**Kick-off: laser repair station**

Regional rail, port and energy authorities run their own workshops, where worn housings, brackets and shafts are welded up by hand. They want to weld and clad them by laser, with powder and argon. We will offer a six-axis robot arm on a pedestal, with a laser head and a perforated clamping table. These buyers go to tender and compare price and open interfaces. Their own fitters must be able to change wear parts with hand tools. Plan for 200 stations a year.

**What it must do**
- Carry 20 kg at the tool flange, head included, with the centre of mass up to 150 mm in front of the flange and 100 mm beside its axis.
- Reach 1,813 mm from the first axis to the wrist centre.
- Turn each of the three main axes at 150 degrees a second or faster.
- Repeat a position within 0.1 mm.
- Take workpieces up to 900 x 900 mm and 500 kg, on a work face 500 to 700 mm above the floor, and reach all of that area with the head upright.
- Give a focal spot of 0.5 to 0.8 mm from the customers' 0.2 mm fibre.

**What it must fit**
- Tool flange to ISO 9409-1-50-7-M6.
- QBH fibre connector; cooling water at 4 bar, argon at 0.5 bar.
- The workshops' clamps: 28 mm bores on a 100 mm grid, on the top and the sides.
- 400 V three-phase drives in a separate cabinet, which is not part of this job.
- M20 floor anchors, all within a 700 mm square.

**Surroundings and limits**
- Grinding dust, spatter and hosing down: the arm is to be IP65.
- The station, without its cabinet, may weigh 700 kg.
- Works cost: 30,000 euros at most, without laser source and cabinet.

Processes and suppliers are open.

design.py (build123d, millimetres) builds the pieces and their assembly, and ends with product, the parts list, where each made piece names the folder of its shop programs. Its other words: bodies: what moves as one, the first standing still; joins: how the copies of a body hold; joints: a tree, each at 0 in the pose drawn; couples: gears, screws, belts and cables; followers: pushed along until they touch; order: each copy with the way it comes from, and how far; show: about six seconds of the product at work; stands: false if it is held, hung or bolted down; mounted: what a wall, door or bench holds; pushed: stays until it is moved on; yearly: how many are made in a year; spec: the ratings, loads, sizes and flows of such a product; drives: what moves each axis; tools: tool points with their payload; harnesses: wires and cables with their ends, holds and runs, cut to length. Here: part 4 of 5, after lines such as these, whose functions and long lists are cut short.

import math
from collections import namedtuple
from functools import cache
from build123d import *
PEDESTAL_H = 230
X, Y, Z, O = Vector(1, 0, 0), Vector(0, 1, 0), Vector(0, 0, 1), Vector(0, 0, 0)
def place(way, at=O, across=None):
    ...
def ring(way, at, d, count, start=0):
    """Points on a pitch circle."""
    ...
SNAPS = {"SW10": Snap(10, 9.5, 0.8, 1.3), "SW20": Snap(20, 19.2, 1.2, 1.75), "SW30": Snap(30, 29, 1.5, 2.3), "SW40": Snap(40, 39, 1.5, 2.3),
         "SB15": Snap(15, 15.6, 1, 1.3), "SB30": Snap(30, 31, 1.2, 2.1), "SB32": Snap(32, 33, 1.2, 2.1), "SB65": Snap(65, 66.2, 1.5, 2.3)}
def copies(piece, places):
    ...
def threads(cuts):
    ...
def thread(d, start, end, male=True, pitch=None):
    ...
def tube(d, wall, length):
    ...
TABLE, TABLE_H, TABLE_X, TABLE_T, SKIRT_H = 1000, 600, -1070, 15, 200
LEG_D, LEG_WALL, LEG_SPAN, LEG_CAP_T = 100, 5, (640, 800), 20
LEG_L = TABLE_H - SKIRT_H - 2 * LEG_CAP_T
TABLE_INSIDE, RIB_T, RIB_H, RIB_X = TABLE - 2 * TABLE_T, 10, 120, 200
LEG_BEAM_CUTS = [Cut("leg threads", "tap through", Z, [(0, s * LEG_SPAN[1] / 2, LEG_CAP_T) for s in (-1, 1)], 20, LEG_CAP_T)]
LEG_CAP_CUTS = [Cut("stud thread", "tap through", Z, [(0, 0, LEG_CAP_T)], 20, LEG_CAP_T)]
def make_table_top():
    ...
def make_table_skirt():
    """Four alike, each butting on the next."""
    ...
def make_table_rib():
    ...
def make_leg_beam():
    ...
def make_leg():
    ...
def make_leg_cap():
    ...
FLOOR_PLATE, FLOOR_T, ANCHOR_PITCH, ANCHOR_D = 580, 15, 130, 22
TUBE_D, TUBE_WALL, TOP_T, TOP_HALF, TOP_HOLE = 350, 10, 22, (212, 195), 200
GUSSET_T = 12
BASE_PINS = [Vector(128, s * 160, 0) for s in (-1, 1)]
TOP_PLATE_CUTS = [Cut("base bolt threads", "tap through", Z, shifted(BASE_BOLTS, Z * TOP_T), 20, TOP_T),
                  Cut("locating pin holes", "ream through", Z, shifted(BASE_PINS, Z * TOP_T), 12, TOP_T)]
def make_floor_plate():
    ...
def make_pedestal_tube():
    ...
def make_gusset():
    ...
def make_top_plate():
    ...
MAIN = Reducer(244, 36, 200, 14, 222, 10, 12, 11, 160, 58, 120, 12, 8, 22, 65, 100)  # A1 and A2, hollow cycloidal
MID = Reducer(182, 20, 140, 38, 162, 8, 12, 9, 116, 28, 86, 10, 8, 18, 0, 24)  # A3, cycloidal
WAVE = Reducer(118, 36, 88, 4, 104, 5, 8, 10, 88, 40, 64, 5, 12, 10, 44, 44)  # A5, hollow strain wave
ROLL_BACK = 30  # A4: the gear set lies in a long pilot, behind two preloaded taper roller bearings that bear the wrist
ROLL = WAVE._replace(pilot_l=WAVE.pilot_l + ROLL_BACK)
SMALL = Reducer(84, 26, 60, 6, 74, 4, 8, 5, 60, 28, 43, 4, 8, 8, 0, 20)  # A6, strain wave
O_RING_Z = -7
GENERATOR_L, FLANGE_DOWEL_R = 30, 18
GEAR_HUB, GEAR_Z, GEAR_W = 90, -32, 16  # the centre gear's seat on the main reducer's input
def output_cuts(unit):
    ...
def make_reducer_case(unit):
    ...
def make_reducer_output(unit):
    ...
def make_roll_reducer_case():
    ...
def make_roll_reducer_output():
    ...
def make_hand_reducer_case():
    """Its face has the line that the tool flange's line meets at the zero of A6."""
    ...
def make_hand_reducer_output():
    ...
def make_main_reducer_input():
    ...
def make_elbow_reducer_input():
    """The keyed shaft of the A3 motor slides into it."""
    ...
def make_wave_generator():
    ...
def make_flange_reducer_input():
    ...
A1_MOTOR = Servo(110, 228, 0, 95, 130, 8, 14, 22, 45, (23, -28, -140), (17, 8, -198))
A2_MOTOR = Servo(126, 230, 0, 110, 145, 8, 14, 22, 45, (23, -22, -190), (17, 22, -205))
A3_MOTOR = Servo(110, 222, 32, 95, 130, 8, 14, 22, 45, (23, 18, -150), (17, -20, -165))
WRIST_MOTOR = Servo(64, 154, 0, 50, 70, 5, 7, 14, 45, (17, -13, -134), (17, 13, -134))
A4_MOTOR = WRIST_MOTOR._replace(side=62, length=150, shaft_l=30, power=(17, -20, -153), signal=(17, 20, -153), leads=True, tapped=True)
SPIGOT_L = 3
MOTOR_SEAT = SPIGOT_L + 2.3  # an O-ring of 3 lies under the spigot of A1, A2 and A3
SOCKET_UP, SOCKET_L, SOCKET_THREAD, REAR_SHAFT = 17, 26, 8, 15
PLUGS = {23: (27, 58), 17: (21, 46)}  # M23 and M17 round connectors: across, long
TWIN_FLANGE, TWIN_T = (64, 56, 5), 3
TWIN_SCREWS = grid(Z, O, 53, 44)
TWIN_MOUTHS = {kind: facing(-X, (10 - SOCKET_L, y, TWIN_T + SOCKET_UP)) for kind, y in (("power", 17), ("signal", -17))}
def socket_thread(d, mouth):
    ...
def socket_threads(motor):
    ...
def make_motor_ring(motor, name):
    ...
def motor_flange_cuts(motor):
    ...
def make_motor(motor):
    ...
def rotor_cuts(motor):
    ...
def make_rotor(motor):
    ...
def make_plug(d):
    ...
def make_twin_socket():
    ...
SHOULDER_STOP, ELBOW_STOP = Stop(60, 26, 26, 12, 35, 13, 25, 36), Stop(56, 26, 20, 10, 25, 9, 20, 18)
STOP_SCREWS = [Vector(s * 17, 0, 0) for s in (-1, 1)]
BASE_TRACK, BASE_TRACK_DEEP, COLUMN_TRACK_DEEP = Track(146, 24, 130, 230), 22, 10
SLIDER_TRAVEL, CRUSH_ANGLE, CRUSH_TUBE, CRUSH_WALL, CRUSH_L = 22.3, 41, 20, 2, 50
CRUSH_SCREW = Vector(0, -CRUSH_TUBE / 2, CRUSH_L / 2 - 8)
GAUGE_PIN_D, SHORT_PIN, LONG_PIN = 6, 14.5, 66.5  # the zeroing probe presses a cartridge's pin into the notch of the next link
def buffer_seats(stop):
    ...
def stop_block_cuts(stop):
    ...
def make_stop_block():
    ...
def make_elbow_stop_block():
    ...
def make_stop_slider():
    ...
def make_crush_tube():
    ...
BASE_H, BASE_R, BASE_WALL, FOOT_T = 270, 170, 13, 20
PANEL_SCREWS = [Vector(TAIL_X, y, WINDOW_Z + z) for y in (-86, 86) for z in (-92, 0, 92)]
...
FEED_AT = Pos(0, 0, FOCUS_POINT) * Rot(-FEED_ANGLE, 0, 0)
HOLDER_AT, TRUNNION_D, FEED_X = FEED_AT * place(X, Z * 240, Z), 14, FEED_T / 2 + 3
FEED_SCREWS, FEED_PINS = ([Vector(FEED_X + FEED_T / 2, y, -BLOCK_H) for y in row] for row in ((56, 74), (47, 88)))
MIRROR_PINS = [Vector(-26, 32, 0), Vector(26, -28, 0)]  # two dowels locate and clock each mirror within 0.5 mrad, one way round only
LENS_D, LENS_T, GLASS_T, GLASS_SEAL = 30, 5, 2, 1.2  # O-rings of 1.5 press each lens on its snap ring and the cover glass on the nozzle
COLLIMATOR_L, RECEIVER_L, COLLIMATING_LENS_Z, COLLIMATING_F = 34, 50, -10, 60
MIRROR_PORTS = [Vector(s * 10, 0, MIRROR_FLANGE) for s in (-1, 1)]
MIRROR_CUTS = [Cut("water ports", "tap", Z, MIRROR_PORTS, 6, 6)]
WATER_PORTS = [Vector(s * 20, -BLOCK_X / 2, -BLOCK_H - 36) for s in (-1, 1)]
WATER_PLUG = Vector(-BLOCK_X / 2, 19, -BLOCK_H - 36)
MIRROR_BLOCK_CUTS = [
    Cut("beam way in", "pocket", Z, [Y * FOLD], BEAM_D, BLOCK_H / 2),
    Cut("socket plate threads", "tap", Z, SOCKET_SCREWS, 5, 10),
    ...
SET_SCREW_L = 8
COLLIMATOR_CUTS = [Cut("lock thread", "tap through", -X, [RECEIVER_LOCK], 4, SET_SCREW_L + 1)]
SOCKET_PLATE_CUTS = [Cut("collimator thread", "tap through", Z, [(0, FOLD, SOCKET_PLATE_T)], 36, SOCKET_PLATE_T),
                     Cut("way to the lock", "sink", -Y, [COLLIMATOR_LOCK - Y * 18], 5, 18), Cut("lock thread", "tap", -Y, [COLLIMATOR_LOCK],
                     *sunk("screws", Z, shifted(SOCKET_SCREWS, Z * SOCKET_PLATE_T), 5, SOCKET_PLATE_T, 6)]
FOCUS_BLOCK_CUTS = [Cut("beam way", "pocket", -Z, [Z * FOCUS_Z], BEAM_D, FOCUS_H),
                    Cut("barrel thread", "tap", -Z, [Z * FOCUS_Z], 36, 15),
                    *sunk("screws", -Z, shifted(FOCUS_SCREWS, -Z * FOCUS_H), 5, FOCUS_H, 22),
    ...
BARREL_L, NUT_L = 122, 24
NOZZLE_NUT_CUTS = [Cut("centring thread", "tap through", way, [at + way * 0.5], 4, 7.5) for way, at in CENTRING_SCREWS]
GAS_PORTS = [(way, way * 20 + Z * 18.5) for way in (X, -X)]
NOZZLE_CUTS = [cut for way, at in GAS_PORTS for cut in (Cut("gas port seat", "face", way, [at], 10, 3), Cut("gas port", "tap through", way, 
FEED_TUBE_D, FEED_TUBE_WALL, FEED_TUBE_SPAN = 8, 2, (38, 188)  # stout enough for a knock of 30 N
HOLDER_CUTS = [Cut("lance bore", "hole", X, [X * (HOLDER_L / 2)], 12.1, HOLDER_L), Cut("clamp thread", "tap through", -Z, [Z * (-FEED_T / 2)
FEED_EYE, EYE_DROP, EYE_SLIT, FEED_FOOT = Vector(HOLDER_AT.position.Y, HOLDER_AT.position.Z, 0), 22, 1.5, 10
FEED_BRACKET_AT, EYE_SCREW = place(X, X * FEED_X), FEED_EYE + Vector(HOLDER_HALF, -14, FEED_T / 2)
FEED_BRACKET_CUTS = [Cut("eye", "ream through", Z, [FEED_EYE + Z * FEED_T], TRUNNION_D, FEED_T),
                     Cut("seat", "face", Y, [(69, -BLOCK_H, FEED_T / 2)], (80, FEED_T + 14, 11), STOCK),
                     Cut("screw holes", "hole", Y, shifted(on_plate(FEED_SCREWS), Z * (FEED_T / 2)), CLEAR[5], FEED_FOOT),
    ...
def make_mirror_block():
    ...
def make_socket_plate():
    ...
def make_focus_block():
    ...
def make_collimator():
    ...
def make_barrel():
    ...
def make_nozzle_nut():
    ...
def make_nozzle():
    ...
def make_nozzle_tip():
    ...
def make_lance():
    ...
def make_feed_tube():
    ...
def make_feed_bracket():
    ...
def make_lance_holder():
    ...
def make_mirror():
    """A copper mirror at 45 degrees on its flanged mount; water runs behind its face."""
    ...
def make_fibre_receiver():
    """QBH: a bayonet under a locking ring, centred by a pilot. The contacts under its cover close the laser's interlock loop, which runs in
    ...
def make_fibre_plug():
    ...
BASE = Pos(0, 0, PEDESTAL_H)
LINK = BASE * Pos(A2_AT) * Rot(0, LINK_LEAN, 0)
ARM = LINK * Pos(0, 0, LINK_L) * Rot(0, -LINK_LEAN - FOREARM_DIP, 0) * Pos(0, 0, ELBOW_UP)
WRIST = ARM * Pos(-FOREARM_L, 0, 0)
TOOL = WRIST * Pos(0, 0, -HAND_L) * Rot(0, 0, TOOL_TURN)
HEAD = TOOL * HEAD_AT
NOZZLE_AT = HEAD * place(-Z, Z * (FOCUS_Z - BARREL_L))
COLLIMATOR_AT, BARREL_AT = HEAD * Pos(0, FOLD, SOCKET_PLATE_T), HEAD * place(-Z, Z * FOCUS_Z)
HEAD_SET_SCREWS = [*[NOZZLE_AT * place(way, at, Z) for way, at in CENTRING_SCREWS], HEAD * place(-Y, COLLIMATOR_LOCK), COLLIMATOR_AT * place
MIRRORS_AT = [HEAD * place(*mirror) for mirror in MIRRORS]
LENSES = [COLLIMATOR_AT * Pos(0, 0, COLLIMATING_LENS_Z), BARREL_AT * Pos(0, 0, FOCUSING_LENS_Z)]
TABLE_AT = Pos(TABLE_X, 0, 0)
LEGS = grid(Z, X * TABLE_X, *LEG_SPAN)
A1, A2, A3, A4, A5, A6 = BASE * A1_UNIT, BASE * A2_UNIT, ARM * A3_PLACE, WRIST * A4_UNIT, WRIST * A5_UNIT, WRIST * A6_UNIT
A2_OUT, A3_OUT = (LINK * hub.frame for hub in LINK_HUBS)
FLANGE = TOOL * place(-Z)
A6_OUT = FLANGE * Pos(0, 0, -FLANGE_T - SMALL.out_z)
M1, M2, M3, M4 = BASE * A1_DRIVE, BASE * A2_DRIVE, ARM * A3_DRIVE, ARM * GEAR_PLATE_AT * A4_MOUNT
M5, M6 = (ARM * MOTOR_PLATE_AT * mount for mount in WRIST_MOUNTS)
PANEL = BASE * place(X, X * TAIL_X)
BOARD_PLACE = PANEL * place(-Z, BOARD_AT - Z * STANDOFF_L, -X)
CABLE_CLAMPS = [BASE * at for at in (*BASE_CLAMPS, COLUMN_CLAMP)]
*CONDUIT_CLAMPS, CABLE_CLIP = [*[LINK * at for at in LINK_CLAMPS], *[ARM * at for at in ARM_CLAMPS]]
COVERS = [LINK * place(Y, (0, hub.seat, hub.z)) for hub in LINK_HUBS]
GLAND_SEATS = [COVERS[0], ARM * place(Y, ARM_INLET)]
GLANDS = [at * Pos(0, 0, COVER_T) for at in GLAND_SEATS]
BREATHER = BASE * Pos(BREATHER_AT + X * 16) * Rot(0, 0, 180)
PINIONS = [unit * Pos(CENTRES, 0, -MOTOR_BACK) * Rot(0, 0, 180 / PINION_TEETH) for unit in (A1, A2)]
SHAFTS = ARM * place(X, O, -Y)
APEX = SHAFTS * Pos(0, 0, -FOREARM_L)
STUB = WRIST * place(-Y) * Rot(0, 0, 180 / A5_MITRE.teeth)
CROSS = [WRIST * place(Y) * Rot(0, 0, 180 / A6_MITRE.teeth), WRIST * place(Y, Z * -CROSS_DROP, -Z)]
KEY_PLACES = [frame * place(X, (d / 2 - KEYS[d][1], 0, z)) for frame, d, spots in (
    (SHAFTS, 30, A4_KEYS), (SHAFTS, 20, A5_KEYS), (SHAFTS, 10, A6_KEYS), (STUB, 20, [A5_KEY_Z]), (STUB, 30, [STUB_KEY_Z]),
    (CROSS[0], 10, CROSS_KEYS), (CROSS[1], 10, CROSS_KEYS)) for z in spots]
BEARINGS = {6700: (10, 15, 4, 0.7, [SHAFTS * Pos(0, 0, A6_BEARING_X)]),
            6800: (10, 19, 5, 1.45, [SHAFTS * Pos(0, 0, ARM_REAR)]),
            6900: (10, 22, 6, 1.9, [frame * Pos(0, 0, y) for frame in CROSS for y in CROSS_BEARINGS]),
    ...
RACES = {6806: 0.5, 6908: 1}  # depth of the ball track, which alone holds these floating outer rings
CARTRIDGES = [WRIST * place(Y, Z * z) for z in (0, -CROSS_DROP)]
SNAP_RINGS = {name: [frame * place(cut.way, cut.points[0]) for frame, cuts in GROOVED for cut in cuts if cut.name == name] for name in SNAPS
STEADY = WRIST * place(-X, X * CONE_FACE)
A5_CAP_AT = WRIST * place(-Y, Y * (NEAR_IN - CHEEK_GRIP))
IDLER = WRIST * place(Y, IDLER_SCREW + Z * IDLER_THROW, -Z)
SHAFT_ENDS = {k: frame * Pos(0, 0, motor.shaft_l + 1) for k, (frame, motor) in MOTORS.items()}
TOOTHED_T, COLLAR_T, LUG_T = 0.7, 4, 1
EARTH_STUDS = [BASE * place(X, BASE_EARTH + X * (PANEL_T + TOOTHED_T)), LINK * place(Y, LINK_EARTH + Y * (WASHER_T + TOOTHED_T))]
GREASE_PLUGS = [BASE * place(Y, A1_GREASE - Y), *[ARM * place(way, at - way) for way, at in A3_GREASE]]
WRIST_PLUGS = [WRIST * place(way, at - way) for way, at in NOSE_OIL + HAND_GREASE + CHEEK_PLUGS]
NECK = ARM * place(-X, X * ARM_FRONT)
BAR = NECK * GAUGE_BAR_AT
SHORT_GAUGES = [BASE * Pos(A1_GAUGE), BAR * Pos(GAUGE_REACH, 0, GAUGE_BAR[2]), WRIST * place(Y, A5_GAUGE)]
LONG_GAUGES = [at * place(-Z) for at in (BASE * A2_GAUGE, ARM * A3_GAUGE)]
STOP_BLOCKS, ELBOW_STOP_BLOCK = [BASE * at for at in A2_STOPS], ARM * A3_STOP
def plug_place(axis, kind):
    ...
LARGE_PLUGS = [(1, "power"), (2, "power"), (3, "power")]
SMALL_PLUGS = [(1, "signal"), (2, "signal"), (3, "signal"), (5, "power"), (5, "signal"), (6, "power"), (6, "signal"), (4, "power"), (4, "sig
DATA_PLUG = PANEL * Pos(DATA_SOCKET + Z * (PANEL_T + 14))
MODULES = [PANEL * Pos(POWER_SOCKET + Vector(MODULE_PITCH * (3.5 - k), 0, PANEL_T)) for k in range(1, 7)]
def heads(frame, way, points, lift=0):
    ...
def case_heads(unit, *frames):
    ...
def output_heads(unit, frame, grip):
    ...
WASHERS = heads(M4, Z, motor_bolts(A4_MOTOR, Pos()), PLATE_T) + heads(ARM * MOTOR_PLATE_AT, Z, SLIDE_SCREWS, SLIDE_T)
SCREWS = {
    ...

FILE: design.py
    "Cartridge screw": (4, 18, [at for frame in CARTRIDGES for at in heads(frame, Z, CARTRIDGE_SCREWS, CARTRIDGE_FLANGE)]),
    **{name: (stop.m, stop.screw_l, [at for frame in frames for at in heads(frame, Z, STOP_SCREWS, stop.grip)])
       for name, stop, frames in (("Stop screw", SHOULDER_STOP, STOP_BLOCKS), ("Elbow stop screw", ELBOW_STOP, [ELBOW_STOP_BLOCK]))},
    "Bottom cover screw": (4, 10, heads(BASE, -Z, BOTTOM_SCREWS, BOTTOM_COVER_T - BOTTOM_RECESS)),
    "Twin socket screw": (4, 10, heads(ARM * TWIN_AT, Z, TWIN_SCREWS, TWIN_T)),
    "Crush tube screw": (5, 10, [BASE * at * place(Y, CRUSH_SCREW + Y * CRUSH_WALL) for at in CRUSH_TUBES]),
    "Gauge bar screw": (5, 25, heads(BAR, Z, GAUGE_BAR_SCREWS, GAUGE_BAR[2])),
    "Conduit bracket screw": (6, 16, heads(ARM, Y, INLET_SCREWS, COVER_T)),
    "Pinion screw": (8, 20, [SHAFT_ENDS[k] * Pos(0, 0, WASHER_T) for k in (1, 2)]),
    "Hub screw": (5, 12, [SHAFT_ENDS[k] * Pos(0, 0, WASHER_T) for k in (4, 5, 6)]),
    "Idler screw": (4, 16, heads(WRIST, Y, [IDLER_SCREW], IDLER_GRIP)),
    "Forearm screw": (6, 40, heads(ARM, -X, NECK_BOLTS, NECK_GRIP)),
    "Wrist case screw": (5, 35, case_heads(ROLL, A4) + case_heads(WAVE, A5)),
    "Cone screw": (5, 25, output_heads(ROLL, A4, CONE_FLANGE)),
    "Cheek screw": (5, 25, output_heads(WAVE, A5, CHEEK_GRIP)),
    "Wrist flange screw": (5, 25, heads(WRIST, -X, BALL_BOLTS, BALL_GRIP)),
    "Hand case screw": (4, 30, case_heads(SMALL, WRIST * A6_CASE)),
    "Flange screw": (4, 12, output_heads(SMALL, A6_OUT, FLANGE_T - 6)),
    "Gear plate screw": (6, 20, heads(ARM, X, GEAR_PLATE_SCREWS, PLATE_T)),
    "Motor plate screw": (5, 16, heads(ARM, X, MOTOR_PLATE_SCREWS, PLATE_T - 5.5)),
    "Belt cover screw": (4, 20, heads(WRIST, Y, BELT_COVER_SCREWS, COVER_OUT - FAR_OUT - 8)),
    "Link cover screw": (5, 12, [at for hub in LINK_HUBS for at in heads(LINK, Y, cover_screws(hub), COVER_T)]),
    "Hatch screw": (5, 10, heads(BASE, Y, HATCH_SCREWS, HATCH_T)),
    "Panel screw": (5, 12, heads(BASE, X, PANEL_SCREWS, PANEL_T)),
    "Socket screw": (4, 8, heads(PANEL, Z, POWER_SCREWS, PANEL_T + 4)),
    "Board screw": (3, 6, heads(BOARD_PLACE, Z, BOARD_HOLES, BOARD_T)),
    "Clamp screw": (5, 12, [at * Pos(0, 0, CLAMP_FOOT) for at in (*CABLE_CLAMPS, *CONDUIT_CLAMPS, CABLE_CLIP, *[LINK * at for at in HOSE_HOLDERS])]),
    "Bracket screw": (6, 12, heads(ARM, Z, BRACKET_SCREWS, BRACKET_T)),
    "Tool screw": (6, 25, heads(TOOL, -Z, FLANGE_BOLTS, ADAPTER_T)),
    "Rib screw": (6, 16, heads(TOOL, Z, RIB_SCREWS, -7)),
    "Head plate screw": (6, 25, heads(TOOL, -X, PLATE_SCREWS, HEAD_PLATE_T - 7)),
    "Upright screw": (5, 12, [TOOL * place(way, Vector(x, 0, z) + way * (UPRIGHT_W / 2)) for way in (-Y, Y) for x, z in UPRIGHT_SCREWS]),
    "Ring screw": (6, 16, heads(TOOL * TAB_AT, -Z, RING_SCREWS, UPRIGHT_T)),
    "Head screw": (6, 30, heads(TOOL, X, HEAD_SCREWS, UPRIGHT_T + HEAD_PLATE_T)),
    "Socket plate screw": (5, 16, heads(HEAD, Z, SOCKET_SCREWS, SOCKET_PLATE_T - 6)),
    "Focus block screw": (5, 60, heads(HEAD, -Z, FOCUS_SCREWS, FOCUS_H - 22)),
    "Mirror screw": (4, 10, [at for way, p in MIRRORS for at in heads(HEAD, way, ring(way, p, MIRROR_PCD, 4), MIRROR_FLANGE)]),
    "Feed screw": (5, 20, heads(HEAD, -Z, FEED_SCREWS, FEED_FOOT)),
    "Eye screw": (5, 25, heads(HEAD * FEED_BRACKET_AT, X, [EYE_SCREW])),
    "Lance screw": (4, 6, heads(HEAD * HOLDER_AT, -Z, [O], 12)),
}


def screws(name):
    m, length, places = SCREWS[name]
    return [at * make_screw(m, length) for at in places]


def inner_rings(size):
    bore, _, wide, wall, places = BEARINGS[size]
    return copies(make_inner_ring(bore, wide, wall, RACES.get(size, 0)), places)


def outer_rings(size):
    *sizes, places = BEARINGS[size]
    return copies(make_outer_ring(*sizes, RACES.get(size, 0)), places)


def snap_rings(name):
    return copies(make_snap_ring(SNAPS[name]), SNAP_RINGS[name])


if __name__ == "__main__":
    assembly = Compound(children=[
        Pos(0, 0, 0) * make_floor_plate(),  # Floor plate-1
        Pos(0, 0, FLOOR_T) * make_pedestal_tube(),  # Pedestal tube-1
        *copies(make_gusset(), [Rot(0, 0, a) * place(-Y, (TUBE_D / 2, GUSSET_T / 2, FLOOR_T)) for a in range(45, 360, 90)]),  # Gusset
        Pos(0, 0, PEDESTAL_H - TOP_T) * make_top_plate(),  # Top plate-1
        *copies(make_pin(12, 30), heads(BASE, Z, BASE_PINS, -15)),  # Base pin
        TABLE_AT * Pos(0, 0, TABLE_H - TABLE_T) * make_table_top(),  # Table top-1
        *copies(make_table_skirt(), [TABLE_AT * Rot(0, 0, a) * place(-Y, (0, -TABLE_INSIDE / 2, TABLE_H - SKIRT_H / 2)) for a in range(0, 360, 90)]),  # Table skirt
        *copies(make_table_rib(), [TABLE_AT * place(X, (x - RIB_T / 2, 0, TABLE_H - TABLE_T - RIB_H / 2)) for x in (-RIB_X, RIB_X)]),  # Table rib
        *copies(make_leg_beam(), [TABLE_AT * Pos(s * LEG_SPAN[0] / 2, 0, TABLE_H - SKIRT_H) for s in (-1, 1)]),  # Leg beam
        *copies(make_leg(), heads(Pos(), Z, LEGS, LEG_CAP_T)),  # Leg
        *copies(make_leg_cap(), heads(Pos(), Z, LEGS) + heads(Pos(), Z, LEGS, LEG_CAP_T + LEG_L)),  # Leg cap
        *copies(make_pin(20, -40), heads(Pos(), Z, LEGS, TABLE_H - SKIRT_H + 20)),  # Leg stud
        BASE * make_base(),  # Base-1
        BASE * Pos(0, 0, BOTTOM_RECESS - BOTTOM_COVER_T) * make_bottom_cover(),  # Bottom cover-1
        PANEL * make_connector_panel(),  # Connector panel-1
        PANEL * Pos(POWER_SOCKET + Z * PANEL_T) * make_power_socket(),  # Power socket-1
        *copies(make_crimp_module(), MODULES),  # Crimp module
        PANEL * Pos(DATA_SOCKET + Z * PANEL_T) * make_fitting(25, 10, 30, 4, 23, 14),  # Data socket-1
        *copies(make_fitting(6, 12, 10, COLLAR_T, 6, 13), EARTH_STUDS),  # Earth stud
        *copies(tube(11, 2.3, TOOTHED_T), [at * Pos(0, 0, z) for at in EARTH_STUDS for z in (-TOOTHED_T, COLLAR_T + LUG_T)]),  # Toothed washer
        *copies(make_nut(6, 10, 5.2), [at * Pos(0, 0, COLLAR_T + LUG_T + TOOTHED_T) for at in EARTH_STUDS]),  # Earth nut
        PANEL * place(-Z, DATA_SOCKET) * make_nut(25, 30, 3.5),  # Lock nut-1
        *copies(make_standoff(), heads(BOARD_PLACE, Z, BOARD_HOLES, -STANDOFF_L)),  # Standoff
        BOARD_PLACE * make_resolver_board(),  # Resolver board-1
        BASE * make_column(),  # Column-1
        BASE * place(Y, HATCH_AT) * make_hatch(),  # Hatch-1
        CABLE_CLAMPS[0] * make_cable_clamp(CLAMP_D),  # Cable clamp-1
        *copies(make_cable_clamp(CORES_D), CABLE_CLAMPS[1:]),  # Core clamp
        BASE * Pos(OUTLET_AT) * make_grommet(OUTLET_D, 16),  # Column grommet-1
        BREATHER * make_breather_pipe(),  # Breather pipe-1
        BREATHER * place(-Z, (BREATHER_RUN + BREATHER_BEND, 0, -BREATHER_BEND - BREATHER_DROP)) * make_grommet(16, 0),  # Breather cap-1
        *copies(make_fitting(14, 12, 17, 6, 15, 7), heads(BASE, -Y, OIL_PLUGS)),  # Oil plug
        *copies(make_grub_screw(14, 10), GREASE_PLUGS),  # Grease plug
        *copies(make_grub_screw(8, 8), WRIST_PLUGS),  # Wrist plug
        BASE * Pos(0, 0, BASE_H - BASE_TRACK_DEEP) * make_stop_slider(),  # Stop slider-1
        *copies(make_crush_tube(), [BASE * at for at in CRUSH_TUBES]),  # Crush tube
        *copies(make_stop_block(), STOP_BLOCKS),  # Stop block
        ELBOW_STOP_BLOCK * make_elbow_stop_block(),  # Elbow stop block-1
        *copies(make_buffer(SHOULDER_STOP.buffer_d, SHOULDER_STOP.buffer_l), [at * buffer_seats(SHOULDER_STOP)[0] for at in STOP_BLOCKS]),  # Shoulder buffer
        *copies(make_buffer(ELBOW_STOP.buffer_d, ELBOW_STOP.buffer_l), [ELBOW_STOP_BLOCK * at for at in buffer_seats(ELBOW_STOP)]),  # Elbow buffer
        *copies(make_buffer(*A5_BUFFER, 5, 6), [WRIST * place(*at) for at in A5_BUFFERS]),  # Wrist buffer
        *copies(make_zeroing_cartridge(SHORT_PIN), SHORT_GAUGES),  # Zeroing cartridge
        *copies(make_zeroing_cartridge(LONG_PIN), LONG_GAUGES),  # Long zeroing cartridge
        BAR * make_gauge_bar(),  # Gauge bar-1
        NECK * place(-Y, FOREARM_VENT) * make_fitting(8, 8, 11, 3, 10, 9),  # Vent plug-1
        *copies(make_reducer_case(MAIN), [A1, A2]),  # Main reducer case
        *copies(make_reducer_output(MAIN), [A1, A2_OUT]),  # Main reducer output
        *copies(make_main_reducer_input(), [A1, A2]),  # Main reducer input
        *copies(make_o_ring(194.6, 3), [at * Pos(0, 0, O_RING_Z) for at in (A1, A2)]),  # Main O-ring
        *copies(make_centre_gear(), [at * Pos(0, 0, GEAR_Z) for at in (A1, A2)]),  # Centre gear
        *copies(make_cable_sleeve(), [A1, A2]),  # Cable sleeve
        *copies(make_grommet(58, 48, 0.04), [at * place(way, Z * CABLE_SLEEVE.outer[end][1]) for way, end in ((-Z, 0), (Z, -1)) for at in (A1, A2)]),  # Cable guide
        *copies(make_lip_seal(), [at * Pos(0, 0, -GEAR_ROOM - SEAL_W) for at in (A1, A2)]),  # Lip seal
        *copies(make_pinion(), PINIONS),  # Pinion
        *copies(make_end_washer(), [SHAFT_ENDS[k] for k in (1, 2)]),  # End washer
        *copies(make_wrist_end_washer(), [SHAFT_ENDS[k] for k in (4, 5, 6)]),  # Wrist end washer
        *copies(make_o_ring(89, 3), [at * Pos(0, 0, (SPIGOT_L + MOTOR_SEAT) / 2) for at in (M1, M3)]),  # Motor O-ring
        M2 * Pos(0, 0, (SPIGOT_L + MOTOR_SEAT) / 2) * make_o_ring(104, 3),  # A2 motor O-ring-1
        M1 * make_motor(A1_MOTOR),  # A1 motor-1
        PINIONS[0] * make_rotor(A1_MOTOR),  # A1 rotor-1
        M2 * make_motor(A2_MOTOR),  # A2 motor-1
        PINIONS[1] * make_rotor(A2_MOTOR),  # A2 rotor-1
        LINK * make_link_arm(),  # Link arm-1
        A2_OUT * Pos(0, 0, MAIN.out_z + LINK_HUBS[0].flange) * make_shoulder_bolt_ring(),  # Shoulder bolt ring-1
        A3_OUT * Pos(0, 0, MID.out_z + LINK_HUBS[1].flange) * make_elbow_bolt_ring(),  # Elbow bolt ring-1
        *copies(make_shoulder_cover(), [COVERS[0], COVERS[0] * place(-Z, Z * COVER_T, -X)]),  # Shoulder cover
        COVERS[1] * make_elbow_cover(),  # Elbow cover-1
        GLAND_SEATS[1] * make_conduit_bracket(),  # Conduit bracket-1
        *copies(make_barrier_gland(), [GLANDS[0], GLANDS[0] * Rot(0, 0, 180)]),  # Barrier gland
        GLANDS[0] * Pos(0, 0, BARRIER_Z) * tube(CONDUIT_D, (CONDUIT_D - CORES_D) / 2, BARRIER_L),  # Barrier compound-1
        GLANDS[1] * divisible(make_fitting(GLAND_M, 11, 46, 6, 44, 24, CONDUIT_D)),  # Conduit gland-1
        *copies(divisible(make_nut(GLAND_M, 50, 6)), [at * place(-Z) for at in GLAND_SEATS]),  # Gland nut
        *copies(make_cable_clamp(CONDUIT_D), CONDUIT_CLAMPS),  # Conduit clamp
        *copies(make_cable_clamp(CONDUIT_D), [LINK * at for at in HOSE_HOLDERS]),  # Hose holder
        CABLE_CLIP * make_cable_clamp(CLIP_D),  # Cable clip-1
        A3 * make_reducer_case(MID),  # Elbow reducer case-1
        A3_OUT * make_reducer_output(MID),  # Elbow reducer output-1
        A3 * make_elbow_reducer_input(),  # Elbow reducer input-1
        A3 * Pos(0, 0, O_RING_Z) * make_o_ring(134.6, 3),  # Elbow O-ring-1
        M3 * make_motor(A3_MOTOR),  # A3 motor-1
        A3 * Pos(0, 0, -A3_FACE) * make_rotor(A3_MOTOR),  # A3 rotor-1
        ARM * make_arm_housing(),  # Arm housing-1
        ARM * TWIN_AT * make_twin_socket(),  # Twin socket-1
        ARM * GEAR_PLATE_AT * make_gear_plate(),  # Gear plate-1
        ARM * MOTOR_PLATE_AT * make_motor_plate(),  # Motor plate-1
        *copies(make_motor_slide(), [ARM * MOTOR_PLATE_AT * at for at in SLIDES]),  # Motor slide
        ARM * MOTOR_PLATE_AT * Pos(BELT_WINDOW_AT) * make_window_cover(),  # Window cover-1
        *copies(tube(10, 2.35, 1), WASHERS),  # Washer
        *copies(make_pin(4, 10), heads(BAR, Z, GAUGE_BAR_PINS, -5) + heads(A6_OUT, Z, [X * FLANGE_DOWEL_R], SMALL.out_z - 6)),  # Small dowel
        *copies(make_pin(6, 16), heads(ARM, X, GEAR_PLATE_PINS + MOTOR_PLATE_PINS, -8) + heads(TOOL, Z, [FLANGE_PIN], -8)),  # Dowel
        *copies(make_pin(4, 10), [at for frame in MIRRORS_AT for at in heads(frame, Z, MIRROR_PINS, -7)] + heads(HEAD, -Z, FEED_PINS, -5)),  # Head dowel
        M4 * make_motor(A4_MOTOR),  # A4 motor-1
        M4 * make_rotor(A4_MOTOR),  # A4 rotor-1
        *copies(make_motor(WRIST_MOTOR), [M5, M6]),  # Wrist motor
        *copies(make_rotor(WRIST_MOTOR), [M5, M6]),  # Wrist rotor
        *copies(make_plug(23), [*[plug_place(*p) for p in LARGE_PLUGS], DATA_PLUG]),  # Plug M23
        *copies(make_plug(17), [plug_place(*p) for p in SMALL_PLUGS]),  # Plug M17
        M1 * make_motor_ring(A1_MOTOR, "stator"),  # A1 stator-1
        M1 * make_motor_ring(A1_MOTOR, "brake"),  # A1 brake-1
        M1 * make_motor_ring(A1_MOTOR, "resolver"),  # A1 resolver-1
        M2 * make_motor_ring(A2_MOTOR, "stator"),  # A2 stator-1
        M2 * make_motor_ring(A2_MOTOR, "brake"),  # A2 brake-1
        M2 * make_motor_ring(A2_MOTOR, "resolver"),  # A2 resolver-1
        M3 * make_motor_ring(A3_MOTOR, "stator"),  # A3 stator-1
        M3 * make_motor_ring(A3_MOTOR, "brake"),  # A3 brake-1
        M3 * make_motor_ring(A3_MOTOR, "resolver"),  # A3 resolver-1
        M4 * make_motor_ring(A4_MOTOR, "stator"),  # A4 stator-1
        M4 * make_motor_ring(A4_MOTOR, "brake"),  # A4 brake-1
        M4 * make_motor_ring(A4_MOTOR, "resolver"),  # A4 resolver-1
        *copies(make_motor_ring(WRIST_MOTOR, "stator"), [M5, M6]),  # Wrist stator
        *copies(make_motor_ring(WRIST_MOTOR, "brake"), [M5, M6]),  # Wrist brake
        *copies(make_motor_ring(WRIST_MOTOR, "resolver"), [M5, M6]),  # Wrist resolver
        M4 * Pos(0, 0, A4_PULLEY_X - GEAR_PLATE_X) * make_pulley(MOTOR_BELT, 14, PULLEY_W, hub=6),  # A4 motor pulley-1
        SHAFTS * make_a4_pulley(),  # A4 pulley-1
        SHAFTS * place(X, (A4_SPIGOT_D / 2 + 3, 0, A4_LOCK_X)) * make_grub_screw(4, 4),  # Set screw-1
        SHAFTS * make_a4_shaft(),  # A4 shaft-1
        SHAFTS * make_a5_shaft(),  # A5 shaft-1
        SHAFTS * make_a6_shaft(),  # A6 shaft-1

        STUB * make_a5_stub(),  # A5 stub-1
        *copies(make_cross_shaft(), CROSS),  # Cross shaft
        *copies(make_cartridge(), CARTRIDGES),  # Cartridge
        *copies(make_key(), KEY_PLACES),  # Key
        *inner_rings(6700),  # Inner ring 6700
        *outer_rings(6700),  # Outer ring 6700
        *inner_rings(6800),  # Inner ring 6800
        *outer_rings(6800),  # Outer ring 6800
        *inner_rings(6900),  # Inner ring 6900
        *outer_rings(6900),  # Outer ring 6900
        *inner_rings(6804),  # Inner ring 6804
        *outer_rings(6804),  # Outer ring 6804
        *inner_rings(6806),  # Inner ring 6806
        *outer_rings(6806),  # Outer ring 6806
        *inner_rings(6908),  # Inner ring 6908
        *outer_rings(6908),  # Outer ring 6908
        *inner_rings(6810),  # Inner ring 6810
        *outer_rings(6810),  # Outer ring 6810
        *snap_rings("SW10"),  # Snap ring SW10
        *snap_rings("SW20"),  # Snap ring SW20
        *snap_rings("SW30"),  # Snap ring SW30
        *snap_rings("SW40"),  # Snap ring SW40
        *snap_rings("SB15"),  # Snap ring SB15
        *snap_rings("SB30"),  # Snap ring SB30
        *snap_rings("SB32"),  # Snap ring SB32
        *snap_rings("SB65"),  # Snap ring SB65
        *copies(tube(14, 1.98, NEEDLE_L), [SHAFTS * Pos(0, 0, z) for z in NEEDLES]),  # Needle bearing
        STEADY * make_inner_ring(22, STEADY_W, 4),  # Steady inner ring-1
        STEADY * make_outer_ring(22, 50, STEADY_W, 4),  # Steady outer ring-1
        *copies(tube(24, 1.95, A5_SHIM), [SHAFTS * Pos(0, 0, A5_PULLEY_X - A5_SHIM), *[at * Pos(0, 0, A5_MITRE.back) for at in (APEX, STUB)]]),  # A5 shim
        *copies(tube(13, 1.45, A6_SHIM), [SHAFTS * Pos(0, 0, A6_PULLEY_X + PULLEY_W), *[at * Pos(0, 0, A6_MITRE.back) for at in CROSS]]),  # A6 shim
        *copies(tube(12, 0.95, SPACER_L), [APEX * Pos(0, 0, A6_MITRE.back), *[at * Pos(0, 0, CROSS_PULLEY_Y - SPACER_L) for at in CROSS]]),  # Spacer
        *copies(make_pulley(MOTOR_BELT, 14, WRIST_MOTOR.shaft_l - 11, 0), [at * Pos(0, 0, 12) for at in (M5, M6)]),  # Motor pulley
        SHAFTS * Pos(0, 0, A5_PULLEY_X) * make_pulley(MOTOR_BELT, 20, PULLEY_W),  # A5 pulley-1
        SHAFTS * Pos(0, 0, A6_PULLEY_X) * make_pulley(MOTOR_BELT, 10, PULLEY_W),  # A6 pulley-1
        CROSS[0] * Pos(0, 0, CROSS_PULLEY_Y) * make_pulley(WRIST_BELT, 10, CROSS_PULLEY_W),  # Cross pulley-1
        CROSS[1] * Pos(0, 0, CROSS_PULLEY_Y) * make_pulley(WRIST_BELT, 10, CROSS_PULLEY_W, 0),  # Plain pulley-1
        IDLER * make_idler_hub(),  # Idler hub-1
        IDLER * Pos(0, 0, 2) * tube(IDLER_D, 1.98, 9.5),  # Idler roller-1
        *copies(make_belt(BELT_CENTRES), [ARM * place(X, X * (x + BELT_EDGE), way) for x, way in ((A5_PULLEY_X, -Y), (A6_PULLEY_X, Y))]),  # Motor belt
        ARM * place(X, X * (A4_PULLEY_X + BELT_EDGE), -Z) * make_belt(A4_DROP),  # A4 belt-1
        WRIST * place(Y, Y * (CROSS_PULLEY_Y + BELT_EDGE), -Z) * make_wrist_belt(),  # Wrist belt-1
        APEX * make_mitre_gear(A5_MITRE, A5_SPIRAL),  # A5 mitre gear-1
        STUB * make_mitre_gear(A5_MITRE, -A5_SPIRAL),  # A5 stub gear-1
        WRIST * place(-X, X * A5_SEAL_X) * make_oil_seal(*A5_SEAL),  # A5 shaft seal-1
        SHAFTS * place(-Z, Z * NEEDLES[0]) * make_oil_seal(*A6_SEAL),  # A6 shaft seal-1
        CARTRIDGES[0] * place(-Z, Z * (CROSS_BEARINGS[0] + 10)) * make_oil_seal(*CROSS_SEAL),  # Cross shaft seal-1
        *copies(make_mitre_gear(A6_MITRE), [APEX, *CROSS, WRIST * place(-Z, Z * -CROSS_DROP)]),  # A6 mitre gear
        NECK * make_forearm(),  # Forearm-1
        A4 * make_roll_reducer_case(),  # Roll reducer case-1
        A4 * make_roll_reducer_output(),  # Roll reducer output-1
        A4 * place(Z, Z * -ROLL_BACK, -X) * make_wave_generator(),  # Roll wave generator-1
        A5 * make_reducer_case(WAVE),  # Wrist reducer case-1
        A5 * make_reducer_output(WAVE),  # Wrist reducer output-1
        STUB * Pos(0, 0, STUB_COLLAR) * make_wave_generator(),  # Wave generator-1
        WRIST * make_wrist_cone(),  # Wrist cone-1
        WRIST * place(-X, X * (SPLIT_X + 6)) * make_centring_ring(),  # Centring ring-1
        WRIST * make_wrist_housing(),  # Wrist housing-1
        WRIST * place(-X, X * (2 - NOSE_R)) * make_nose_cap(),  # Nose cap-1
        WRIST * make_tilting_body(),  # Tilting body-1
        A5_CAP_AT * make_a5_cap(),  # A5 cap-1
        A5_CAP_AT * Pos(0, 0, CAP_RING_Z) * make_o_ring(41, NOSE_CORD),  # Cap O-ring-1
        A5 * Pos(0, 0, -WAVE.pilot_l - NOSE_GLAND / 2) * make_o_ring(85, NOSE_CORD),  # Nose O-ring-1
        CARTRIDGES[0] * Pos(0, 0, NOSE_FAR - NOSE_GLAND / 2) * make_o_ring(31, NOSE_CORD),  # Cartridge O-ring-1
        WRIST * make_belt_cover(),  # Belt cover-1
        WRIST * A6_CASE * make_hand_reducer_case(),  # Hand reducer case-1
        A6_OUT * make_hand_reducer_output(),  # Hand reducer output-1
        A6 * make_flange_reducer_input(),  # Hand reducer input-1
        FLANGE * make_tool_flange(),  # Tool flange-1
        ARM * Pos(BRACKET_X, 0, BRACKET_Z) * make_elbow_bracket(),  # Elbow bracket-1
        ARM * place(Y, (BRACKET_X, -BRACKET_T / 2, BRACKET_Z + BRACKET_T), -X) * make_bracket_rib(),  # Bracket rib-1
        TOOL * make_tool_spigot(),  # Tool spigot-1
        TOOL * make_adapter(),  # Adapter-1
        TOOL * ADAPTER_RIB_AT * make_adapter_rib(),  # Adapter rib-1
        TOOL * HEAD_PLATE_AT * make_head_plate(),  # Head plate-1
        TOOL * make_upright(),  # Upright-1
        TOOL * TAB_AT * RING_AT * place(X, (-RING_W / 2, 0, RING_UP)) * make_hose_ring(),  # Hose ring-1
        TOOL * TAB_AT * RING_AT * place(X, Z * RING_UP) * make_hose_sleeve(),  # Hose sleeve-1
        HEAD * make_mirror_block(),  # Mirror block-1
        *copies(make_mirror(), MIRRORS_AT),  # Mirror
        HEAD * make_socket_plate(),  # Socket plate-1
        COLLIMATOR_AT * make_collimator(),  # Collimator-1
        COLLIMATOR_AT * Pos(0, 0, COLLIMATOR_L) * make_fibre_receiver(),  # Fibre receiver-1
        COLLIMATOR_AT * Pos(0, 0, COLLIMATOR_L + RECEIVER_L) * make_fibre_plug(),  # Fibre plug-1
        HEAD * make_focus_block(),  # Focus block-1
        *copies(make_fitting(6, 4.5, 11, 5, 10, 14, 4), heads(HEAD, -Y, WATER_PORTS) + [at * Pos(p) for at in MIRRORS_AT for p in MIRROR_PORTS]),  # Water fitting
        HEAD * place(-X, WATER_PLUG) * make_fitting(6, 4.5, 11, 4, 10, 6),  # Water plug-1
        BARREL_AT * make_barrel(),  # Barrel-1
        LENSES[0] * make_pin(LENS_D, LENS_T),  # Collimating lens-1
        LENSES[1] * make_pin(LENS_D, LENS_T),  # Focusing lens-1
        *copies(make_o_ring(27, 1.5), [NOZZLE_AT * Pos(0, 0, -GLASS_T - GLASS_SEAL / 2), *[at * Pos(0, 0, LENS_T + GLASS_SEAL / 2) for at in LENSES]]),  # Glass O-ring
        HEAD * Pos(0, 0, FOCUS_Z - BARREL_L) * make_pin(LENS_D, GLASS_T),  # Cover glass-1
        NOZZLE_AT * make_nozzle(),  # Nozzle-1
        NOZZLE_AT * make_nozzle_nut(),  # Nozzle nut-1
        NOZZLE_AT * Pos(0, 0, 52) * make_nozzle_tip(),  # Nozzle tip-1
        *copies(make_fitting(5, 5, 8, 3, 7, 8, 2.5), [NOZZLE_AT * place(*p) for p in GAS_PORTS]),  # Gas fitting
        *copies(make_grub_screw(4, SET_SCREW_L), HEAD_SET_SCREWS),  # Head set screw
        HEAD * FEED_BRACKET_AT * make_feed_bracket(),  # Feed bracket-1
        HEAD * HOLDER_AT * make_lance_holder(),  # Lance holder-1
        HEAD * FEED_AT * make_lance(),  # Lance-1
        HEAD * FEED_AT * Pos(0, 0, FEED_TUBE_SPAN[0]) * make_feed_tube(),  # Feed tube-1
        *screws("Base bolt"),  # Base bolt
        *screws("Main case bolt"),  # Main case bolt
        *screws("Main output bolt"),  # Main output bolt
        *screws("Elbow case bolt"),  # Elbow case bolt
        *screws("Elbow output bolt"),  # Elbow output bolt
        *screws("Main motor screw"),  # Main motor screw
        *screws("Wrist motor screw"),  # Wrist motor screw
        *screws("A4 motor screw"),  # A4 motor screw
        *screws("Slide screw"),  # Slide screw
        *screws("Window screw"),  # Window screw
        *screws("Cartridge screw"),  # Cartridge screw
        *screws("Stop screw"),  # Stop screw
        *screws("Elbow stop screw"),  # Elbow stop screw
        *screws("Bottom cover screw"),  # Bottom cover screw
        *screws("Twin socket screw"),  # Twin socket screw
        *screws("Crush tube screw"),  # Crush tube screw
        *screws("Gauge bar screw"),  # Gauge bar screw
        *screws("Conduit bracket screw"),  # Conduit bracket screw
        *screws("Pinion screw"),  # Pinion screw
        *screws("Hub screw"),  # Hub screw
        *screws("Idler screw"),  # Idler screw
        *screws("Forearm screw"),  # Forearm screw
        *screws("Wrist case screw"),  # Wrist case screw
        *screws("Cone screw"),  # Cone screw
        *screws("Cheek screw"),  # Cheek screw
        *screws("Wrist flange screw"),  # Wrist flange screw
        *screws("Hand case screw"),  # Hand case screw
        *screws("Flange screw"),  # Flange screw
        *screws("Gear plate screw"),  # Gear plate screw
        *screws("Motor plate screw"),  # Motor plate screw
        *screws("Belt cover screw"),  # Belt cover screw
        *screws("Link cover screw"),  # Link cover screw
        *screws("Hatch screw"),  # Hatch screw
        *screws("Panel screw"),  # Panel screw
        *screws("Socket screw"),  # Socket screw
        *screws("Board screw"),  # Board screw
        *screws("Clamp screw"),  # Clamp screw
        *screws("Bracket screw"),  # Bracket screw
        *screws("Tool screw"),  # Tool screw
        *screws("Rib screw"),  # Rib screw
        *screws("Head plate screw"),  # Head plate screw
        *screws("Upright screw"),  # Upright screw
        *screws("Ring screw"),  # Ring screw
        *screws("Head screw"),  # Head screw
        *screws("Socket plate screw"),  # Socket plate screw
        *screws("Focus block screw"),  # Focus block screw
        *screws("Mirror screw"),  # Mirror screw
        *screws("Feed screw"),  # Feed screw
        *screws("Eye screw"),  # Eye screw
        *screws("Lance screw"),  # Lance screw
    ])


# ---------------------------------------------------------------- product
def n(name, *numbers):
    return [f"{name}-{k}" for k in numbers]


def run(name, first, last):
    return n(name, *range(first, last + 1))


def one(*names):
    return [name + "-1" for name in names]


def every(*names):
    return [copy for name in names for copy in run(name, 1, len(SCREWS[name][2]))]


def way_of(frame, way=Z):
    return (frame * Pos(way)).position - frame.position


def point(frame, *at):
    return (frame * Pos(*at)).position


ORANGE, BLACK, GREY, DARK, SAGE = "#f58a00 paint", "#1c1c1c paint", "#c8c8c8 paint", "#48484a paint", "#9db3a5 paint"
S235, ALU, CAST_ALU, GEAR_STEEL = "mild steel S235", "aluminium 6061-T6", "aluminium A356", "case-hardening steel 16MnCr5"
MADE = [
    (S235, GREY, ["Floor plate", "Pedestal tube", "Gusset", "Top plate", "Elbow bracket", "Bracket rib"]),
    ("structural steel S355", "#ececec steel", ["Table top", "Table skirt"]),
    ("structural steel S355", "#ececec paint", ["Table rib", "Leg beam"]),
    ("structural steel S355", "blackened steel", ["Shoulder bolt ring", "Elbow bolt ring", "End washer", "Wrist end washer", "Motor slide", "Stop block", "Elbow stop block", "Stop slider"]),
    (S235, "zinc steel", ["Crush tube"]),
    (S235, ORANGE, ["Leg", "Leg cap", "Hatch", "Shoulder cover", "Elbow cover", "Window cover"]),
    (S235, BLACK, ["Connector panel", "Conduit bracket", "Bottom cover"]),
    (S235, DARK, ["Breather pipe"]),
    ("ductile iron", BLACK, ["Base"]),
    ("ductile iron", ORANGE, ["Column"]),
    (CAST_ALU, ORANGE, ["Link arm", "Arm housing", "Wrist cone", "Wrist housing", "Tilting body", "Belt cover"]),
    (ALU, ORANGE, ["Forearm", "Motor plate", "A5 cap", "Nose cap", "Gauge bar"]),
    (ALU, "aluminium", ["Gear plate", "Centring ring", "Adapter", "Adapter rib", "Head plate"]),
    (ALU, SAGE, ["Mirror block", "Socket plate", "Focus block", "Collimator", "Barrel", "Feed bracket", "Lance holder"]),
    (ALU, BLACK, ["Nozzle nut"]),
    ("aluminium 5052-H32", GREY, ["Upright"]),
    (GEAR_STEEL, "steel", ["Pinion", "Centre gear"]),
    ("steel C45", "steel", ["Cable sleeve", "A4 shaft", "A4 pulley", "A5 shaft", "A5 stub", "Cross shaft", "Cartridge", "Tool spigot"]),
    ("hardened shaft steel", "steel", ["A6 shaft"]),
    ("alloy steel 42CrMo4", "blackened steel", ["Tool flange"]),
    ("stainless steel 303", "stainless steel", ["Nozzle", "Lance"]),
    ("copper", "copper", ["Nozzle tip", "Feed tube"]),
    ("acetal (POM)", "#e6e2d0 plastic", ["Hose ring", "Hose sleeve"]),
    ("FR4", "green", ["Resolver board"]),
]
THREADS = {
    "Top plate": threads(TOP_PLATE_CUTS), "Leg beam": threads(LEG_BEAM_CUTS), "Leg cap": threads(LEG_CAP_CUTS),
    "Base": threads(BASE_CUTS + BASE_SHELF_CUTS), "Column": threads(COLUMN_CUTS + COLUMN_JIG_CUTS), "Link arm": threads(LINK_CUTS), "Arm housing": threads(ARM_CUTS),
    "Forearm": threads(FOREARM_CUTS), "Wrist cone": threads(CONE_CUTS), "Wrist housing": threads(WRIST_CUTS),
    "Tilting body": threads(HAND_CUTS), "Tool flange": threads(TOOL_FLANGE_CUTS), "Connector panel": threads(PANEL_CUTS),
    "Motor plate": threads(MOTOR_PLATE_CUTS), "Motor slide": threads(SLIDE_CUTS), "A4 shaft": threads(A4_SHAFT_CUTS),
    "Stop block": threads(stop_block_cuts(SHOULDER_STOP)), "Elbow stop block": threads(stop_block_cuts(ELBOW_STOP)), "Gauge bar": threads(GAUGE_BAR_CUTS),
    "Adapter": threads(ADAPTER_CUTS), "Adapter rib": threads(ADAPTER_RIB_CUTS), "Head plate": threads(HEAD_PLATE_CUTS),
    "Hose ring": threads(HOSE_RING_CUTS), "Mirror block": threads(MIRROR_BLOCK_CUTS), "Socket plate": threads(SOCKET_PLATE_CUTS),
    "Focus block": threads(FOCUS_BLOCK_CUTS), "Feed bracket": threads(FEED_BRACKET_CUTS), "Lance holder": threads(HOLDER_CUTS),
    "Collimator": [thread(36, -3, -13), thread(36, COLLIMATOR_L, COLLIMATOR_L - 11, False), *threads(COLLIMATOR_CUTS)],
    "Barrel": [thread(36, -3, -12), thread(48, BARREL_L - 10, BARREL_L)],
    "Nozzle nut": [thread(48, -11, 0, False), *threads(NOZZLE_NUT_CUTS)],
    "Nozzle": [thread(10, 52, 37, False), *threads(NOZZLE_CUTS)], "Nozzle tip": [thread(10, -3, -13)],
}


def bought(name, grams, finish="steel", material="steel", listed=None):
    return {"bought": name, "grams": grams, "finish": finish, "material": material, **({"threads": listed} if listed else {})}


def reducer_parts(names, label, unit, grams):
    return {name: bought(label, g, DARK, listed=threads(output_cuts(unit)) if "output" in name else None) for name, g in zip(names, grams)}


def motor_parts(name, rating, motor, grams):
    label = f"AC servomotor {motor.side} mm 400 V {rating} with 24 V brake, resolver and shaft seal" + ", on flying leads" * motor.leads
    listed = {"motor": socket_threads(motor) + threads(motor_flange_cuts(motor)), "rotor": threads(rotor_cuts(motor))}
    return {f"{name} {part}": bought(label, round(share * grams, -1) or 90, finish, listed=listed.get(part))
            for part, (share, finish) in MOTOR_PARTS.items()}


def servo(name, k=1, rotor=True):
    return [f"{name} {part}-{k}" for part in MOTOR_PARTS if rotor or part != "rotor"]


# share of the motor's mass, finish; all have a resolver of size 15 and 90 g
MOTOR_PARTS = {"motor": (0.35, DARK), "rotor": (0.17, "steel"), "stator": (0.35, "copper"), "brake": (0.12, "zinc steel"), "resolver": (0, "brass")}
MAIN_PARTS = ["Main reducer case", "Main reducer output", "Main reducer input"]
ELBOW_PARTS = ["Elbow reducer case", "Elbow reducer output", "Elbow reducer input"]
WAVE_PARTS = ["Wrist reducer case", "Wrist reducer output", "Wave generator"]
ROLL_PARTS = ["Roll reducer case", "Roll reducer output", "Roll wave generator"]
HAND_PARTS = ["Hand reducer case", "Hand reducer output", "Hand reducer input"]
BOUGHT = {
    **reducer_parts(MAIN_PARTS, "hollow cycloidal reducer size 120C, 36.75:1, 1176 N m, with main bearings and seal", MAIN, (8600, 10000, 1300)),
    **reducer_parts(ELBOW_PARTS, "cycloidal reducer size 60N, 121:1, 600 N m, with main bearings and seal", MID, (3700, 4700, 400)),
    **reducer_parts(ROLL_PARTS, "hollow strain wave reducer size 25, 80:1, 82 N m, with paired taper roller bearings for a tilting moment of 600 N m, and seal", ROLL, (1250, 1450, 200)),
    **reducer_parts(WAVE_PARTS, "hollow strain wave reducer size 25, 80:1, 82 N m, with crossed roller bearing and seal", WAVE, (900, 850, 200)),
    **reducer_parts(HAND_PARTS, "strain wave reducer size 20, 50:1, 33 N m, with input shaft, crossed roller bearing and seal", SMALL, (450, 480, 60)),
    **motor_parts("A1", "2.8 kW 8 N m", A1_MOTOR, 8900),
    **motor_parts("A2", "3.6 kW 12 N m", A2_MOTOR, 12400),
    **motor_parts("A3", "2 kW 6.3 N m", A3_MOTOR, 8000),
    **motor_parts("A4", "0.6 kW 1.6 N m", A4_MOTOR, 1900),
    **motor_parts("Wrist", "0.7 kW 1.8 N m", WRIST_MOTOR, 2250),
    **{f"{ring_name} ring {size}": {"bought": f"BEARING {size}"} for ring_name in ("Inner", "Outer") for size in (6800, 6804, 6900)},
    **{f"{ring_name} ring {size}": bought("ball bearing {}{} {} x {} x {}".format(size, seals, *BEARINGS[size]), round(share * grams, 1))
       for size, seals, grams in ((6700, "-2RS", 2), (6806, "-2RS", 26), (6810, "-2RS", 52), (6908, "", 110)) for ring_name, share in (("Inner", 0.35), ("Outer", 0.65))},
    **{f"Snap ring {name}": {**bought(f"snap ring {name}, a retaining clip without lugs", round(snap.d * snap.thick * snap.high / 41, 1), "blackened steel", "spring steel"),
                             "flexible": True} for name, snap in SNAPS.items()},
    "Steady inner ring": bought("ball bearing 62/22-2RS 22 x 50 x 14", 32), "Steady outer ring": bought("ball bearing 62/22-2RS 22 x 50 x 14", 88),
    "Idler hub": bought("eccentric belt tension roller 16 x 9.5", 8), "Idler roller": bought("eccentric belt tension roller 16 x 9.5", 6),
    "A5 shim": bought("shim ring 20 x 24 x 2", 2), "A6 shim": bought("shim ring 10 x 13 x 1", 0.4), "Spacer": bought("spacer ring 10 x 12 x 3", 0.8),
    "Needle bearing": bought("drawn cup needle bearing HK1010", 4),
    **{name: bought(f"hardened and ground spiral mitre bevel gear module 2, 24 teeth, {hand} hand, finished to order with bore 20 and keyway 3", 85)
       for name, hand in (("A5 mitre gear", "right"), ("A5 stub gear", "left"))},
    **{f"{name} shaft seal": bought("radial shaft seal {} x {} x {}".format(*size), grams, "black rubber", "rubber FKM")
       for name, size, grams in (("A5", A5_SEAL, 1.8), ("A6", A6_SEAL, 0.5), ("Cross", CROSS_SEAL, 1))},
    "A6 mitre gear": bought("hardened mitre bevel gear module 1.5, 18 teeth, bore 10 with keyway", 26),
    "Motor pulley": bought("timing pulley S5M, 26 teeth, bore 14 with keyway", 90, "aluminium", "aluminium"),
    "A4 motor pulley": bought("flanged timing pulley S5M, 26 teeth, with hub, bore 14 with keyway", 45, "aluminium", "aluminium"),
    "A5 pulley": bought("flanged timing pulley S5M, 26 teeth, finished to order with bore 20 and keyway 3", 32, "aluminium", "aluminium"),
    "A6 pulley": bought("flanged timing pulley S5M, 26 teeth, bore 10 with keyway", 40, "aluminium", "aluminium"),
    "Cross pulley": bought("flanged timing pulley 3MGT, 32 teeth, bore 10 with keyway", 20, "aluminium", "aluminium"),
    "Plain pulley": bought("timing pulley 3MGT, 32 teeth, bore 10 with keyway", 18, "aluminium", "aluminium"),
    "A4 belt": bought("high-torque timing belt S5M 230, 10 wide", 9, "black rubber", "rubber CR"),
    "Motor belt": bought("high-torque timing belt S5M 225, 10 wide", 9, "black rubber", "rubber CR"),
    "Wrist belt": bought("timing belt 255-3MGT-9", 6, "black rubber", "rubber CR"),
    "Key": bought("parallel key DIN 6885 A 3 x 3 x 10", 0.65),
    **{f"{name} O-ring": {"bought": f"ORING {size}", "material": "rubber FKM"}
       for name, size in (("Main", "194.6x3"), ("Elbow", "134.6x3"), ("Motor", "89x3"), ("A2 motor", "104x3"), ("Glass", "27x1.5"),
                          ("Nose", "85x1.5"), ("Cartridge", "31x1.5"), ("Cap", "41x1.5"))},
    "Lip seal": bought("radial shaft seal 65 x 80 x 8", 22, "black rubber", "rubber FKM"),
    "Base pin": {"bought": "ISO2338 12x30"}, "Dowel": {"bought": "ISO2338 6x16"}, "Leg stud": {"bought": "ROD M20x40"},
    "Small dowel": {"bought": "ISO2338 4x10"}, "Head dowel": {"bought": "ISO2338 4x10"}, "Head set screw": {"bought": f"ISO4026 M4x{SET_SCREW_L}"}, "Washer": {"bought": "ISO7089 M5"},
    "Set screw": {"bought": "ISO4026 M4x4"}, "Wrist plug": {"bought": "ISO4026 M8x8", "finish": "blackened steel"},  # with thread sealant

    "Oil plug": bought("magnetic oil plug M14 x 1.5 with sealing ring", 27, ORANGE, listed=[thread(14, 0, -12)]),
    "Grease plug": bought("socket pipe plug DIN 906 M14 x 1.5", 9, "zinc steel", listed=[thread(14, 0, -10)]),
    **{name: bought(f"gauge cartridge M8 with cap and a sprung pin {pin} long, for the zeroing probe", grams, ORANGE, listed=[thread(8, 0, -8)])
       for name, pin, grams in (("Zeroing cartridge", SHORT_PIN, 10), ("Long zeroing cartridge", LONG_PIN, 21))},
    "Vent plug": bought("membrane vent plug M8", 9, ORANGE, listed=[thread(8, 0, -8)]),
    **{name: bought(f"one-shot crush buffer {stop.buffer_d} x {stop.buffer_l}, {rating}, with stud M8", grams, "black plastic", listed=[thread(8, 0, -10)])
       for name, stop, rating, grams in (("Shoulder buffer", SHOULDER_STOP, "45 kN, 1150 J", 60), ("Elbow buffer", ELBOW_STOP, "28 kN, 320 J", 22))},
    "Wrist buffer": bought("polyurethane buffer {} x {} with stud M5".format(*A5_BUFFER), 4, "black plastic", "TPU", [thread(5, 0, -6)]),
    "Breather cap": bought("ribbed rubber stopper 16 mm", 3, "black rubber", "rubber NBR"),
    "Column grommet": bought("slit cable grommet 36 x 16", 7, "black rubber", "rubber NBR"),
    "Cable guide": bought("ribbed push-in cable bush 58 x 48", 9, "black plastic", "PA6"),
    "Conduit gland": bought("divisible swivel gland M40 for conduit NW 23, IP 66", 45, "black plastic", "PA6", [thread(GLAND_M, 0, -11)]),
    "Barrier gland": bought("half of a split barrier gland M40 for conduit NW 23, IP 66", 28, "black plastic", "PA6", [thread(GLAND_M, 0, -11)]),
    "Barrier compound": bought("two-part polyurethane sealing resin for barrier glands", 10, "black rubber", "TPU"),
    "Gland nut": bought("divisible gland lock nut M40 x 1.5", 7, "black plastic", "PA6", [thread(GLAND_M, 0, 6, False)]),
    "Hose holder": bought(f"hinged hose clamp {CONDUIT_D} mm for M5", 8, "#c8c8c8 plastic", "PA6"),
    "Conduit clamp": bought("hinged clamp for conduit NW 23, for M5", 8, "black plastic", "PA6"),
    "Cable clamp": bought("hinged cable clamp 19 mm for M5", 4, "black plastic", "PA6"),
    "Core clamp": bought(f"hinged cable clamp {CORES_D} mm for M5", 3, "black plastic", "PA6"),
    "Cable clip": bought("hinged cable clamp 13 mm for M5", 3, "black plastic", "PA6"),
    "Power socket": bought("heavy-duty panel socket size 24 B, with a frame for six modules", 260, DARK, "aluminium"),
    "Crimp module": bought("keyed crimp module for a heavy-duty socket, 8 contacts 16 A 500 V", 16, "#c8c8c8 plastic", "PC"),
    "Data socket": bought("M23 panel socket 12-pole", 55, "chrome", "brass", [thread(25, 0, -10), thread(23, 14, 6, pitch=1)]),
    "Earth stud": bought("double-ended earth stud M6 with collar", 8, "zinc steel", listed=[thread(6, 0, -12), thread(6, COLLAR_T, 13)]),
    "Toothed washer": bought("toothed lock washer DIN 6798 A 6.4", 0.3, "zinc steel"), "Earth nut": {"bought": "ISO4032 M6"},
    "Lock nut": bought("gland lock nut M25 x 1.5", 8, "chrome", "brass", [thread(25, 0, 3.5, False)]),
    "Standoff": bought("hexagon standoff M3 x 10 male-female", 2, "brass", "brass", [thread(3, 0, -PANEL_T), thread(3, STANDOFF_L, STANDOFF_L - 7, False)]),
    **{f"Plug M{d}": bought(f"round plug M{d} 630 V", 4 * d, DARK, "zinc", [thread(d, -SOCKET_THREAD, 0, False, 1)]) for d in PLUGS},
    "Twin socket": bought("twin angled flange socket M17, power 630 V and signal, with flange seal, IP 67", 110, DARK, "zinc",
                          [socket_thread(17, mouth) for mouth in TWIN_MOUTHS.values()]),
    "Mirror": bought("water-cooled copper mirror 45 degrees on a flange with two dowel holes, one of them slotted to order", 380, SAGE, "copper", threads(MIRROR_CUTS)),
    "Fibre receiver": bought("QBH fibre receiver with locking bayonet, dust seal and interlock contacts", 260, SAGE, "stainless steel", [thread(36, 0, -10)]),
    "Collimating lens": bought("fused silica lens 30 mm, f 60", 7, "clear", "glass"),
    "Focusing lens": bought("fused silica lens 30 mm, f 200", 7, "clear", "glass"),
    "Cover glass": bought("fused silica cover glass 30 x 2", 3, "clear", "glass"),
    "Fibre plug": bought("QBH fibre connector", 300, "#e8e8e8 paint", "stainless steel"),
    "Water fitting": bought("push-in fitting M6 for 6 mm hose", 7, "black plastic", "stainless steel", [thread(6, 0, -4.5)]),
    "Water plug": bought("blanking plug M6 with sealing ring", 5, "blackened steel", "stainless steel", [thread(6, 0, -4.5)]),
    "Gas fitting": bought("push-in fitting M5 for 4 mm hose", 4, "chrome", "brass", [thread(5, 0, -5)]),
    **{name: {"bought": f"ISO4762 M{m}x{length}", "finish": "blackened steel"} for name, (m, length, _) in SCREWS.items()},
}


def snap(name, *numbers):
    return n(f"Snap ring {name}", *numbers)


BODIES = {
    "ground": one("Floor plate", "Base"),
    "column": [*one("Column", "Hatch", "Column grommet", "Breather pipe", "Breather cap", "Grease plug", "Motor O-ring", "A2 motor O-ring",
                    "Zeroing cartridge", "Long zeroing cartridge"), *servo("A1", 1, False), *servo("A2", 1, False), "Core clamp-2", "Clamp screw-3",
               *every("Main case bolt", "Hatch screw", "Stop screw"), *run("Main motor screw", 1, 8),
               *[c for name in ("Oil plug", "Stop block", "Shoulder buffer", "Main reducer case", "Main O-ring", "Lip seal", "Outer ring 6908", "Plug M23", "Plug M17")
                 for c in n(name, 1, 2)]],
